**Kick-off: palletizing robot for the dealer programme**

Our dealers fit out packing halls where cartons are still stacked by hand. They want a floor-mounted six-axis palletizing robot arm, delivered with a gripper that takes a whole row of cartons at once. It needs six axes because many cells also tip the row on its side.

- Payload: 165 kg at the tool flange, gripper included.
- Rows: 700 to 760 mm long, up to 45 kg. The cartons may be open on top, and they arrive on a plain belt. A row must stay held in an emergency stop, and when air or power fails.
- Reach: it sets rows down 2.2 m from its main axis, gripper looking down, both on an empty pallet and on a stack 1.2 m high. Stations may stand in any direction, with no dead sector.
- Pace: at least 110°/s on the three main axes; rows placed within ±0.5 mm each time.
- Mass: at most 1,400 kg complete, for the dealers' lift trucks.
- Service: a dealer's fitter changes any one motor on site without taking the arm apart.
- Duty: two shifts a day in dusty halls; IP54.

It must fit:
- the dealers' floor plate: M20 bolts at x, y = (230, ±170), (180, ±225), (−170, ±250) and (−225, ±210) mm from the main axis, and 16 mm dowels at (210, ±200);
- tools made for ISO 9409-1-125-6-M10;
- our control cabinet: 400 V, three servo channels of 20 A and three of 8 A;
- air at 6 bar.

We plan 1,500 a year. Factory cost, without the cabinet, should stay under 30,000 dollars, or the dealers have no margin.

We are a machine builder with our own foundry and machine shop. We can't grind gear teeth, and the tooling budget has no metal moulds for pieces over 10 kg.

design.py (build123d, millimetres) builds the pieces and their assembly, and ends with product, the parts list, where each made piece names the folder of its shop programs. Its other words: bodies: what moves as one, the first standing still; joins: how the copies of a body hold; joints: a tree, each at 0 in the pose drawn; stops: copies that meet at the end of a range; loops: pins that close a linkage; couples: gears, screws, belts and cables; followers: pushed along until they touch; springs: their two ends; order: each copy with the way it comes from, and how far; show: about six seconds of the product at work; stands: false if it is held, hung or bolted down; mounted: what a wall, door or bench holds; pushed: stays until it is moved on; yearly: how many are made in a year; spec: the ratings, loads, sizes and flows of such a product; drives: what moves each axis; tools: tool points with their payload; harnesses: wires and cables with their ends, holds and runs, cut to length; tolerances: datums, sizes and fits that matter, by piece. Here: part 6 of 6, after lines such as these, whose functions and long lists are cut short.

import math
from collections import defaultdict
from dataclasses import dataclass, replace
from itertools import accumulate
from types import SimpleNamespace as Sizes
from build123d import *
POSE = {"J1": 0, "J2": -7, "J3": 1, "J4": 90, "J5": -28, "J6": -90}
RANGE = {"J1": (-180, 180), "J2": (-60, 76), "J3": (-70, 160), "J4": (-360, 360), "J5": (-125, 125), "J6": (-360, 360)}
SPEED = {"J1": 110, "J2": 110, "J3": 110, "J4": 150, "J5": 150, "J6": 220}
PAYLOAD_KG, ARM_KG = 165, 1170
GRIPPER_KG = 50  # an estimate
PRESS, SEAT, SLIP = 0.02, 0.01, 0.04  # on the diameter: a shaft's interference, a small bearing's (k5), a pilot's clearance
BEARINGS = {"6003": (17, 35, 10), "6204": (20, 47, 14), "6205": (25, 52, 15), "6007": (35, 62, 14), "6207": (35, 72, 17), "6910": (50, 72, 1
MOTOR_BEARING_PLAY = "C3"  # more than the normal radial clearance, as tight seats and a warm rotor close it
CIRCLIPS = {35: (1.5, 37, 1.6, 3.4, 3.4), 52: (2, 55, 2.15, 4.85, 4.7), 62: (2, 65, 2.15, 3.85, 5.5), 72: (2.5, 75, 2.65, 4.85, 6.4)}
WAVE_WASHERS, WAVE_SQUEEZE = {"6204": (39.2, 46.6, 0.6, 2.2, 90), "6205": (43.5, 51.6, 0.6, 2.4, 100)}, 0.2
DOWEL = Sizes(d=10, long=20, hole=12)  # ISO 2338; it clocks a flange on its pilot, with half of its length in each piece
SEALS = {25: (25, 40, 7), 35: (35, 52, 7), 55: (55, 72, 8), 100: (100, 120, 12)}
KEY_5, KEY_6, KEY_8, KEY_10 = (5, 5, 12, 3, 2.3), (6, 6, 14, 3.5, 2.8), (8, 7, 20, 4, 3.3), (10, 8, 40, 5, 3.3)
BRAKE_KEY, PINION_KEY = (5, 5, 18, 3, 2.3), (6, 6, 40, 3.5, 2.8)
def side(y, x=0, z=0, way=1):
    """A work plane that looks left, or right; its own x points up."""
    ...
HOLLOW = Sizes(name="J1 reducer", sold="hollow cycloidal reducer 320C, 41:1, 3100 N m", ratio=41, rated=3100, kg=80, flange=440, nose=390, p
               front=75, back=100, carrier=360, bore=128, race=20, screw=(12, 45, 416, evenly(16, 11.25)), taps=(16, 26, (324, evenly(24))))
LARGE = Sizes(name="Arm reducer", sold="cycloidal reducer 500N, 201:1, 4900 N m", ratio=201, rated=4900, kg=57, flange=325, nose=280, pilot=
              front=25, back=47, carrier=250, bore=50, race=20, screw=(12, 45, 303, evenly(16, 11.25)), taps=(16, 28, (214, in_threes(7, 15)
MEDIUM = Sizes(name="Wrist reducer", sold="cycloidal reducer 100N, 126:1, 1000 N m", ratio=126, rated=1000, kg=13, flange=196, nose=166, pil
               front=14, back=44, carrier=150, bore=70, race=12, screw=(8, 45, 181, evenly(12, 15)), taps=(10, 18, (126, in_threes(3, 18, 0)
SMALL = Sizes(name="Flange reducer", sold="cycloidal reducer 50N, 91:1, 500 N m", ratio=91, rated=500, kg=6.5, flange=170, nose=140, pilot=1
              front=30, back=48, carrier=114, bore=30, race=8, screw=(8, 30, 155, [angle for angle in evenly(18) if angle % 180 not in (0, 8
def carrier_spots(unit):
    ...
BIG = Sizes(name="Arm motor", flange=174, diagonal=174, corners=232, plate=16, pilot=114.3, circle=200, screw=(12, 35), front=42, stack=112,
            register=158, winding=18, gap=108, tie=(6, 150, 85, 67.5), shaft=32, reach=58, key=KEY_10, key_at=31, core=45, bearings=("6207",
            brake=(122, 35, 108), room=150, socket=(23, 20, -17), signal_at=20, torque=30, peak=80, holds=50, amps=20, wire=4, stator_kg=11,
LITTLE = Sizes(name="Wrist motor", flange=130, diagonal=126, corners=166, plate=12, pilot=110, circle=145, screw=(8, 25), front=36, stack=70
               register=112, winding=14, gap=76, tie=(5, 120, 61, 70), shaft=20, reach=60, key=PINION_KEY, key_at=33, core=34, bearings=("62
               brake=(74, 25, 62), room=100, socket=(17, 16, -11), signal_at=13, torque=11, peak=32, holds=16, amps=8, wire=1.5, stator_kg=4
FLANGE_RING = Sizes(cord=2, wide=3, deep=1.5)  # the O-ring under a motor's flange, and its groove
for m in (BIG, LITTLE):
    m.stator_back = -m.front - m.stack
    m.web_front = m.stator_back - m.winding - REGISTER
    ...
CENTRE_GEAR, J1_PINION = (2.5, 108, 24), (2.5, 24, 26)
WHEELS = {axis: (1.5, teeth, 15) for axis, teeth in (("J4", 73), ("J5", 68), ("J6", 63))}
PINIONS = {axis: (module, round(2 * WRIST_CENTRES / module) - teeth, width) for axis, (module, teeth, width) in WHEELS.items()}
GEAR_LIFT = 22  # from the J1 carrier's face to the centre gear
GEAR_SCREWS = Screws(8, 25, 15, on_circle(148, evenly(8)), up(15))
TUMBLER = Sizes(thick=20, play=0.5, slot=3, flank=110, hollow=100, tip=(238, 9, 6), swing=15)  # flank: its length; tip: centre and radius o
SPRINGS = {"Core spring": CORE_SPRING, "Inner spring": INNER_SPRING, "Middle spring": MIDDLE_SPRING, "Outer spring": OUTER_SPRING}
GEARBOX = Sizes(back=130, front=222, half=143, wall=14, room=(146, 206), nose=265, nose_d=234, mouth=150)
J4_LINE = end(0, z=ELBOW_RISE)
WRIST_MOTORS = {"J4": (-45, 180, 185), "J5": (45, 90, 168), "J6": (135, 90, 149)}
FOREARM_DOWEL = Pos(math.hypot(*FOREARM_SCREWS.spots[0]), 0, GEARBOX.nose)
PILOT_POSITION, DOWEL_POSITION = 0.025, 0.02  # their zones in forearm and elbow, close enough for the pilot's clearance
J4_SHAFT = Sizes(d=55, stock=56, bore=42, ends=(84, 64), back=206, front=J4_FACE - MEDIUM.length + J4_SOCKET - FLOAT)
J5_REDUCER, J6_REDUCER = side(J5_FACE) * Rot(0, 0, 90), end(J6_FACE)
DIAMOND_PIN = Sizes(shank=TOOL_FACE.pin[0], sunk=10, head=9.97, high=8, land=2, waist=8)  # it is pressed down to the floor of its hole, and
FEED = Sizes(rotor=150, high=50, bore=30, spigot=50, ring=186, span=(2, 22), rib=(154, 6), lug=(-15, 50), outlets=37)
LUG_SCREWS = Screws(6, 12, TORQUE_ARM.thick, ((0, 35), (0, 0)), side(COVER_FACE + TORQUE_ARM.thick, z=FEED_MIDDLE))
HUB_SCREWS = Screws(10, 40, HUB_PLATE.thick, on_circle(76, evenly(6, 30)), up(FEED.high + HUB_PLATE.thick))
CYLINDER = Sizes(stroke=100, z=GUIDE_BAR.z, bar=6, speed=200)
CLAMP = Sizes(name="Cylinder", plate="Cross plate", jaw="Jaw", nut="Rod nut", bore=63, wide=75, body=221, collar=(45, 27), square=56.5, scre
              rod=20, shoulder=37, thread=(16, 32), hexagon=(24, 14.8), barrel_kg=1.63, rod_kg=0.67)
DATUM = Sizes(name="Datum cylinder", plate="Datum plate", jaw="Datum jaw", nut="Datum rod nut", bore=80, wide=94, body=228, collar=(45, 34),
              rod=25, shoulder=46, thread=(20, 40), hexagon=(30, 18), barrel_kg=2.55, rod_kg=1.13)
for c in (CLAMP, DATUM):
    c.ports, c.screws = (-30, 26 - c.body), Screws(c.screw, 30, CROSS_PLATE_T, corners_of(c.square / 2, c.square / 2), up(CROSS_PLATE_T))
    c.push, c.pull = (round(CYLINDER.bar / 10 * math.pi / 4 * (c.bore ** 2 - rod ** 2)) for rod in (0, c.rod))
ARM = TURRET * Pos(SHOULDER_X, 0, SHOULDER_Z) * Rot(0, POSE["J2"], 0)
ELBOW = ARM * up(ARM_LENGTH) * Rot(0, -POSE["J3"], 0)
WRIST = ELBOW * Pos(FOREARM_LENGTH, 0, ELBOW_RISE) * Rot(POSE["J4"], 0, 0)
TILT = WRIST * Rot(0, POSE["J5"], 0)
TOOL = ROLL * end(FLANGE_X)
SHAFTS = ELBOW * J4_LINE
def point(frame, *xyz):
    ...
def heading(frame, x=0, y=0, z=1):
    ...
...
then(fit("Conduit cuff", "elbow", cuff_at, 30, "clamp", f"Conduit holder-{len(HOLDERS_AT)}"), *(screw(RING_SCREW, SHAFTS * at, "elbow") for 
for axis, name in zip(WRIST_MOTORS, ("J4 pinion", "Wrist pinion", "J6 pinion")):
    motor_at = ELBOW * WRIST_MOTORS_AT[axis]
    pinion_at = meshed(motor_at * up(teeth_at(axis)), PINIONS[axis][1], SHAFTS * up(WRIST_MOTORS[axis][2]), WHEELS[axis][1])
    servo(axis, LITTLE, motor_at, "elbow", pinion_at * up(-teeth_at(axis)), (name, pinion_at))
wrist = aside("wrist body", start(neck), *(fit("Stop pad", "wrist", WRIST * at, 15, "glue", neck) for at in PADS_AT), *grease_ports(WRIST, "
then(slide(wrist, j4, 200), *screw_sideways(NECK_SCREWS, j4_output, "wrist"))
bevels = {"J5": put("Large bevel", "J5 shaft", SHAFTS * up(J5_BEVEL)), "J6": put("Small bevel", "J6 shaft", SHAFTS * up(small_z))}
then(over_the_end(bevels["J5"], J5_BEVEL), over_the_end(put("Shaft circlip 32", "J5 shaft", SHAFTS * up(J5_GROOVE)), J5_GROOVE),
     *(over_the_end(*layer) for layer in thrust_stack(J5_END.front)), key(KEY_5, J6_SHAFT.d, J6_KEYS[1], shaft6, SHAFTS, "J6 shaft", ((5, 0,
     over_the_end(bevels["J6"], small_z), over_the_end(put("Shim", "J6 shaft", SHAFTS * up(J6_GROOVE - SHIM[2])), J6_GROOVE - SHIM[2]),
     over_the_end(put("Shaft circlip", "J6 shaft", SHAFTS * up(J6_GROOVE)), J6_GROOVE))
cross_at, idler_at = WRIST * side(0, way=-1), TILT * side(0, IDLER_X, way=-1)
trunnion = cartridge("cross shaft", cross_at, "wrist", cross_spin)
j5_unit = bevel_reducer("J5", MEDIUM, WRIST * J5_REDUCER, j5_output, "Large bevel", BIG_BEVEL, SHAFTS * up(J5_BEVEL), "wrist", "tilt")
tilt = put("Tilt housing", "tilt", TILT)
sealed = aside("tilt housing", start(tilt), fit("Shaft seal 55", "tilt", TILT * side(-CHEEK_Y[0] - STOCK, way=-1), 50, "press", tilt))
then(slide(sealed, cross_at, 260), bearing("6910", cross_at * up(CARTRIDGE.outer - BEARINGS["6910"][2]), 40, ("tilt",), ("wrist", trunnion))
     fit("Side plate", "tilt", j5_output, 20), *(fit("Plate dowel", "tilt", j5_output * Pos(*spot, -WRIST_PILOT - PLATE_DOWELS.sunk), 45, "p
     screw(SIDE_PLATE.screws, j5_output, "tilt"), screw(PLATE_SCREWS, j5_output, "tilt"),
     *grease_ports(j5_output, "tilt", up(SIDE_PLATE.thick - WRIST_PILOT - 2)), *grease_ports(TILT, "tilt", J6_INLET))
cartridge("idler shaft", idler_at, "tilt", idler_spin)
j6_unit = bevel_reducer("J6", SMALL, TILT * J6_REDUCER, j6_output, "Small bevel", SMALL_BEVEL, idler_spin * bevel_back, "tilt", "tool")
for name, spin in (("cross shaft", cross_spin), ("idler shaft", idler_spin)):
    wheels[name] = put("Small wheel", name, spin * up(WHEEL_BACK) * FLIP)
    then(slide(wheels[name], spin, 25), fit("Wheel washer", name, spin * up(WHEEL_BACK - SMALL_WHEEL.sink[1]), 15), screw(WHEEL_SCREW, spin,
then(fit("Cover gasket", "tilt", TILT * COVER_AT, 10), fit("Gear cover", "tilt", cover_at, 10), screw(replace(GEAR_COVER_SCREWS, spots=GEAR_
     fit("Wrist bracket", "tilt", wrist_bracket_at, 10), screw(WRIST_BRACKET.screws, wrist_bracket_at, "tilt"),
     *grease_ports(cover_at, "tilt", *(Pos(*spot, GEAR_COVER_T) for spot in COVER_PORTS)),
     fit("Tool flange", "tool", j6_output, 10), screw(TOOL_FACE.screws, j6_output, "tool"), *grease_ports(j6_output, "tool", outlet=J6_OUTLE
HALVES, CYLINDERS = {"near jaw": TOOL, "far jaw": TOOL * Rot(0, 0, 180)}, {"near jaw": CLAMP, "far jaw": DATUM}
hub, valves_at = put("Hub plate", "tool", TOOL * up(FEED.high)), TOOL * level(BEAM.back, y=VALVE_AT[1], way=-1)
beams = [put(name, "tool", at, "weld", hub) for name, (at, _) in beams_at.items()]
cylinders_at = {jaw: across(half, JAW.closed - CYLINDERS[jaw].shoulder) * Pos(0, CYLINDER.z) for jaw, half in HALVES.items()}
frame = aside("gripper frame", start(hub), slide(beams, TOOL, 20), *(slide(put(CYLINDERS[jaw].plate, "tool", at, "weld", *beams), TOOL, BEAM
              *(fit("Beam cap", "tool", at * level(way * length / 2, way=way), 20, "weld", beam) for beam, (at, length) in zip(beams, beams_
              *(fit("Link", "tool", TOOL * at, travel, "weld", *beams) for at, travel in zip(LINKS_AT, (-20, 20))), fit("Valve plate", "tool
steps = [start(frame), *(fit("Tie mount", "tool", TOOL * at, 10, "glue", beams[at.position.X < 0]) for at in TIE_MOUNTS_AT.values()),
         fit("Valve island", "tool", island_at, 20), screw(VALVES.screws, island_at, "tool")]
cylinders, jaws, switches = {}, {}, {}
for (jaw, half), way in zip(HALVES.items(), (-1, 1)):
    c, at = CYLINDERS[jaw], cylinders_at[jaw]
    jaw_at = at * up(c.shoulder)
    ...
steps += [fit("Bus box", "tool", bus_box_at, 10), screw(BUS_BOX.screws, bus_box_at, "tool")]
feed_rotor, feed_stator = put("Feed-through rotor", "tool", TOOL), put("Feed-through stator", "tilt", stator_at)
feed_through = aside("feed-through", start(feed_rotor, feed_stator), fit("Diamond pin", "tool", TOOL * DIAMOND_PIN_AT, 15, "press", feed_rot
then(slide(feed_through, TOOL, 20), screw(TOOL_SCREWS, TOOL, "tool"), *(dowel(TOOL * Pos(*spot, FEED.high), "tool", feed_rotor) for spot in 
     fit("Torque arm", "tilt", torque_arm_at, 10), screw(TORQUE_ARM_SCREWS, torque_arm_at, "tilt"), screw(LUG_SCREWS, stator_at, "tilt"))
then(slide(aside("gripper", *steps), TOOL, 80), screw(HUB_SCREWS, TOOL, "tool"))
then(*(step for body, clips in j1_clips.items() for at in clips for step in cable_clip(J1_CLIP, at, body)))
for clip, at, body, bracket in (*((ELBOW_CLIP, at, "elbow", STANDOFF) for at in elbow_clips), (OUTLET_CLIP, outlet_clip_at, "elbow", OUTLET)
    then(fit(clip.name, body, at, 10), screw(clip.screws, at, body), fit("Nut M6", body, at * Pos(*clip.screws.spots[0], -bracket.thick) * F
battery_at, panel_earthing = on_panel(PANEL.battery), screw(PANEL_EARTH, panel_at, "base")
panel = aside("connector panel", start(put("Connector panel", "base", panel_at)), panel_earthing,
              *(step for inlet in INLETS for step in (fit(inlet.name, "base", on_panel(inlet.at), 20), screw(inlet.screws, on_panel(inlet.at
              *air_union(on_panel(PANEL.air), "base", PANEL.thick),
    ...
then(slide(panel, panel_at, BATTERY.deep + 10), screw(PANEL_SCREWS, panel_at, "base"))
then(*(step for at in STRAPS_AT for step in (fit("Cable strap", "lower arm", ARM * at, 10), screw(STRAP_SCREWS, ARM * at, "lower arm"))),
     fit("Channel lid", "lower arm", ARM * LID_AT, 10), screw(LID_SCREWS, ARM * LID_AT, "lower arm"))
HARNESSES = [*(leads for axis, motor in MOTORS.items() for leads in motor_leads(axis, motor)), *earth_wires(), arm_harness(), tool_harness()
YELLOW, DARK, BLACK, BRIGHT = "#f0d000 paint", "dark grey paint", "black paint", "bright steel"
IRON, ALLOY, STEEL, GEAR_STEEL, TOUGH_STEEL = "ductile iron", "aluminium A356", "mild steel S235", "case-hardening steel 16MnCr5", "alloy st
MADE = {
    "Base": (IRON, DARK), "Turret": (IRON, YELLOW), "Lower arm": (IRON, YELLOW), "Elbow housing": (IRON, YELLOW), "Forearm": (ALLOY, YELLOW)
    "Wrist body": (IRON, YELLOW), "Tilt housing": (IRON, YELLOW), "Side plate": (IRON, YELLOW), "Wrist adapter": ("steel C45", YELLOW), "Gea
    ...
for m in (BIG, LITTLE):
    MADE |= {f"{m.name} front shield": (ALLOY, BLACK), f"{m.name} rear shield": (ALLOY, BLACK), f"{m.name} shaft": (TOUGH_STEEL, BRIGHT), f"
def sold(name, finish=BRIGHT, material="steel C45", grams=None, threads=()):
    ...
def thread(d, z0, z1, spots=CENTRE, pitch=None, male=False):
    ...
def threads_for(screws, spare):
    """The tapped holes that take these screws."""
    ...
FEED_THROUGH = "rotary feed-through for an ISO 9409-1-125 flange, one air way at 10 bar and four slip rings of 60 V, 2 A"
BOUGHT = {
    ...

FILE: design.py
    "Feed-through rotor": sold(FEED_THROUGH, BLACK, "aluminium 6061-T6", 3200, thread(HUB_SCREWS.d, FEED.high, FEED.high - 28, HUB_SCREWS.spots)),
    "Feed-through stator": sold(FEED_THROUGH, BLACK, "aluminium 6061-T6", 900, threads_for(LUG_SCREWS, 2)),
    "Socket nut": {"bought": "ISO4035 M12x1.5"}, "Dowel pin": {"bought": "ISO2338 10x20"},
    "Diamond pin": sold(f"hardened and ground diamond locating pin, shank {DIAMOND_PIN.shank} p6 x {DIAMOND_PIN.sunk}, head {DIAMOND_PIN.head} x {DIAMOND_PIN.high}", material="tool steel O1"),
    "Linear bush": sold("flanged linear ball bush of triple length, 25 x 45 x 165, 148 N m", material="bearing steel 100Cr6", grams=1300),
    "Valve island": sold("fieldbus valve island with six 5/2 double-solenoid valves and an inlet check valve, 24 V 6 W, 10 bar", "#8f9bb3 plastic", "aluminium A380", 1600),
    "Bus box": sold("fieldbus input box, M12 and M8, 24 V 3 W", "#3f8f4a plastic", "PA6-GF30", 350),
    **{f"Shaft seal {d}": sold("rotary shaft seal {} x {} x {}, type A, {}".format(*size, rubber.lower()), "black rubber", f"rubber {rubber}")
       for d, size in SEALS.items() for rubber in ["FKM" if d == J4_SHAFT.d else "NBR"]},
    **{f"Circlip {bore}": {**sold(f"bore circlip DIN 472 {bore} x {thick}, groove {groove} x {width}", "blackened steel", "spring steel"), "flexible": True}
       for bore, (thick, groove, width, *_) in CIRCLIPS.items()},
    **{f"Wave washer {size}": {**sold(f"wave spring washer for bearing {size}, {outside} x {inside} x {thick}, {force} N", "spring steel", "spring steel"), "flexible": True}
       for size, (inside, outside, thick, _, force) in WAVE_WASHERS.items()},
    **{"Key {}x{}x{}".format(*size): sold("parallel key DIN6885 A {} x {} x {}".format(*size)) for size in (KEY_5, BRAKE_KEY, KEY_6, PINION_KEY, KEY_8, KEY_10)},
    **{name: {"bought": "ISO4762 " + name.split()[1], "finish": "blackened steel"} for name in PLACES if name.startswith("Screw M")},
}
for c in (CLAMP, DATUM):
    cylinder = f"ISO 15552 air cylinder {c.bore} x {CYLINDER.stroke}, {c.push} N at {CYLINDER.bar} bar, with elbow fittings"
    BOUGHT |= {f"{c.name} barrel": sold(cylinder, "aluminium", "aluminium 6063-T6", 1000 * c.barrel_kg, thread(c.screws.d, 0, -18, c.screws.spots)),
               f"{c.name} rod": sold(cylinder, "chrome", grams=1000 * c.rod_kg, threads=thread(c.thread[0], c.shoulder, c.shoulder + c.thread[1], pitch=1.5, male=True)),
               c.nut: {"bought": f"ISO4032 M{c.thread[0]}x1.5"}}
for size, (bore, outside, width) in BEARINGS.items():
    play = f" {MOTOR_BEARING_PLAY}" if size in BIG.bearings + LITTLE.bearings else ""
    BOUGHT |= {f"Bearing {size} {ring} ring": sold(f"deep groove ball bearing {size}-2RS{play}, {bore} x {outside} x {width}", material="bearing steel 100Cr6") for ring in ("inner", "outer")}
for unit, inputs in ((HOLLOW, ["J1"]), (LARGE, ["Arm"]), (MEDIUM, ["J4", "J5"]), (SMALL, ["J6"])):
    d, depth, *_ = unit.taps
    BOUGHT |= {f"{unit.name} case": sold(unit.sold, "blackened steel", TOUGH_STEEL, 300 * unit.kg),
               f"{unit.name} carrier": sold(unit.sold, "blackened steel", TOUGH_STEEL, 530 * unit.kg, thread(d, 0, -depth, carrier_spots(unit))),
               f"{unit.name} main bearing": sold(unit.sold, material="bearing steel 100Cr6"), f"{unit.name} O-ring": sold(unit.sold, "black rubber", "rubber NBR")}
    flange = thread(GEAR_SCREWS.d, GEAR_LIFT, GEAR_LIFT - 14, GEAR_SCREWS.spots) if unit is HOLLOW else ()
    BOUGHT |= {f"{name} reducer input": sold(unit.sold, material=GEAR_STEEL, grams=(70 if unit is HOLLOW else 35) * unit.kg, threads=flange) for name in inputs}
for m in (BIG, LITTLE):
    kit, brake = f"frameless servo motor {m.flange} x {m.stack}, {m.torque} N m, 400 V, {m.amps} A, with thermistor", f"spring-applied brake {m.holds} N m, 24 V 20 W"
    BOUGHT |= {f"{m.name} stator": sold(kit, BLACK, "electrical steel M270-35A", 1000 * m.stator_kg), f"{m.name} rotor": sold(kit, BRIGHT, "electrical steel M270-35A", 1000 * m.rotor_kg),
               f"{m.name} brake": sold(brake, "zinc steel", grams=900 * m.brake_kg), f"{m.name} brake disc": sold(brake, grams=60 * m.brake_kg), f"{m.name} brake hub": sold(brake, grams=40 * m.brake_kg),
               f"{m.name} O-ring": {"bought": f"ORING {m.ring - FLANGE_RING.cord}x{FLANGE_RING.cord}", "material": "rubber NBR"},
               f"{m.name} power socket": sold(f"circular power connector M{m.socket[0]}, 6 pins, panel, 630 V", "nickel", "brass", 50, thread(m.socket[1], 0, -11, pitch=1.5, male=True))}


def hinge(name, on, moves, frame, **more):
    return {"name": name, "type": "hinge", "on": on, "moves": moves, "at": point(frame), "axis": heading(frame), **more}


def geared(follows, drive, ratio, follower, driver, **more):
    return {"follows": follows, "drive": drive, "ratio": ratio, "between": [follower, driver], **more}


AXES = {"J1": ("base", "turret", j1), "J2": ("turret", "lower arm", j2), "J3": ("lower arm", "elbow", ELBOW * side(0, way=-1)),
        "J4": ("elbow", "wrist", j4), "J5": ("wrist", "tilt", WRIST * side(0)), "J6": ("tilt", "tool", TOOL)}
UNITS = {"J1": HOLLOW, "J2": LARGE, "J3": LARGE, "J4": MEDIUM, "J5": MEDIUM, "J6": SMALL}
CARRIED = {"J5": {"with": "J4"}, "J6": {"with": "J5"}}  # their shafts pass through the wrist joints before them
JOINTS = [
    *(hinge(axis, *AXES[axis], range=[limit - POSE[axis] for limit in RANGE[axis]]) for axis in AXES),
    *(hinge(f"{axis} rotor", motor.body, f"{axis} rotor", motor.at) for axis, motor in MOTORS.items()),
    hinge("centre gear", "turret", "centre gear", j1), *(hinge(f"{axis} shaft", on, f"{axis} shaft", SHAFTS) for axis, on in (("J4", "elbow"), ("J5", "wrist"), ("J6", "elbow"))),
    hinge("J5 input", "wrist", "J5 input", WRIST * J5_REDUCER), hinge("cross shaft", "wrist", "cross shaft", cross_at),
    hinge("idler shaft", "tilt", "idler shaft", idler_at), hinge("J6 input", "tilt", "J6 input", TILT * J6_REDUCER),
    hinge("swing stop", "base", "swing stop", tumbler_at, range=[0, 2 * TUMBLER.swing]),
    hinge("balancer", "turret", "balancer", BALANCER * side(0), range=[-25, 25]),
    {"name": "balancer rod", "type": "slide", "on": "balancer", "moves": "balancer rod", "at": point(eye), "axis": heading(BALANCER), "range": [-3, 190]},
    *({"name": jaw, "type": "slide", "on": "tool", "moves": jaw, "at": point(at), "axis": heading(at), "range": [0, CYLINDER.stroke]} for jaw, at in cylinders_at.items()),
]
# J4 also turns the J5 and J6 shafts, J5 also turns the cross shaft, and the motors make up for both; each couple here follows one axis only
COUPLES = [
    geared("centre gear", "J1", HOLLOW.ratio, j1_unit[-1], j1_unit[1], unit=True),
    geared("J1 rotor", "centre gear", CENTRE_GEAR[1] / J1_PINION[1], MOTORS["J1"].pinion, "Centre gear-1"),
    geared("J2 rotor", "J2", LARGE.ratio, j2_unit[-1], j2_unit[1], unit=True),
    geared("J3 rotor", "J3", LARGE.ratio, j3_unit[-1], j3_unit[1], unit=True),
    geared("J4 shaft", "J4", MEDIUM.ratio, j4_unit[-1], j4_unit[1], unit=True),
    geared("J5 input", "J5", MEDIUM.ratio, j5_unit[-1], j5_unit[1], unit=True),
    geared("J5 shaft", "J5 input", 1, bevels["J5"], bevels["J5 input"]),
    geared("J6 input", "J6", SMALL.ratio, j6_unit[-1], j6_unit[1], unit=True),
    geared("idler shaft", "J6 input", -1, bevels["idler shaft"], bevels["J6 input"]),
    geared("cross shaft", "idler shaft", -1, wheels["cross shaft"], wheels["idler shaft"]),
    geared("J6 shaft", "cross shaft", 1, bevels["J6"], bevels["cross shaft"]),
    *(geared(f"{axis} rotor", f"{axis} shaft", -WHEELS[axis][1] / PINIONS[axis][1], MOTORS[axis].pinion, wheels[axis]) for axis in WRIST_MOTORS),
]


def reach_to(seconds, j1, j2, j3, j6=0):
    """A move that leaves the flange looking straight down."""
    angles = {"J1": j1, "J2": j2, "J3": j3, "J4": 0, "J5": 90 + j3 - j2, "J6": j6}
    return {"move": {axis: angle - POSE[axis] for axis, angle in angles.items()}, "seconds": seconds}


def grip(clamp, datum):
    return {"move": dict(zip(HALVES, (clamp, datum))), "seconds": CYLINDER.stroke / CYLINDER.speed}

def dowelled(at, pilot, way):
    """The forearm's joint face and its pilot are the datums of the dowel's hole."""
    face, skin = point(at, GEARBOX.mouth / 2 + 15, 0, GEARBOX.nose), point(at, pilot / 2, 0, GEARBOX.nose - 4)
    hole = point(at * FOREARM_DOWEL, 0, 0, way * DOWEL.hole / 2)
    return {"datums": [face, skin], "features": [{"at": skin, "position": PILOT_POSITION}, {"at": hole, "position": DOWEL_POSITION}]}


product = {
    "name": "Six-axis palletizing robot, 165 kg",
    "yearly": 1500,
    "pieces": {**{name: {"folder": name.lower().replace(" ", "_"), "material": material, "finish": finish} for name, (material, finish) in MADE.items()}, **BOUGHT},
    "bodies": BODIES,
    # Screws and the rod end have threadlocker; flanges, caps, the panel and screws into a grease room have sealant
    "joins": JOINS,
    # The side plate and the tilt housing are a pair: the holes of their two tight dowels are reamed through both
    "tolerances": {"Forearm": dowelled(Pos(), GEARBOX.mouth - SLIP, 1), "Elbow housing": dowelled(J4_LINE, GEARBOX.mouth, -1), "together": [["Tilt housing", "Side plate"]]},
    "joints": JOINTS,
    "couples": COUPLES,
    "stops": [{"joint": "swing stop", "at": angle, "between": ["Swing stop-1", "Base-1"]} for angle in (0, 2 * TUMBLER.swing)],
    "followers": [{"joint": "swing stop", "between": ["Swing stop-1", turret], "pushed": True}],
    "loops": [{"between": ["balancer rod", "lower arm"], "at": point(eye), "axis": heading(ARM, 0, 1, 0)}],
    "springs": [{"copy": f"{name}-1", "from": ["balancer", point(BALANCER, 0, 0, spring.top)], "to": ["balancer rod", point(BALANCER, 0, 0, spring.seat)]} for name, spring in SPRINGS.items()],
    # Stretched out with 165 kg in all on the flange, J2 bears 9.2 kN m, and 10.5 with the gripper on top; the balancer takes 5.1 of them, and the brake holds 10.
    "drives": [*({"joint": axis, "by": [motor.stator, motor.core], "rated": UNITS[axis].rated, "peak": 2.5 * UNITS[axis].rated, "speed": SPEED[axis], "brake": True, **CARRIED.get(axis, {})}
                  for axis, motor in MOTORS.items()),
               *({"joint": jaw, "by": cylinders[jaw], "rated": c.pull, "peak": c.push, "speed": CYLINDER.speed} for jaw, c in CYLINDERS.items())],
    "tools": [{"on": "Tool flange-1", "at": point(TOOL), "payload_kg": PAYLOAD_KG}],
    "harnesses": HARNESSES,
    "order": ORDER,
    "show": [grip(CYLINDER.stroke, CYLINDER.stroke), reach_to(1.3, -40, 10, 5), reach_to(0.7, -40, 42, 5), grip(40, 0), reach_to(0.7, -40, 0, 10), reach_to(1.8, 150, 0, 10, 90), reach_to(0.7, 150, 30, 5, 90),
             grip(CYLINDER.stroke, CYLINDER.stroke), {"move": {name: 0 for name in (*AXES, *HALVES)}, "seconds": 1.6}],
    "stands": False,
    "mounted": ["Base-1"],
    "spec": {"grams": 1000 * (ARM_KG + GRIPPER_KG), "volts": 400, "mates": [["Tool flange-1", "PCD 125"]]},
}
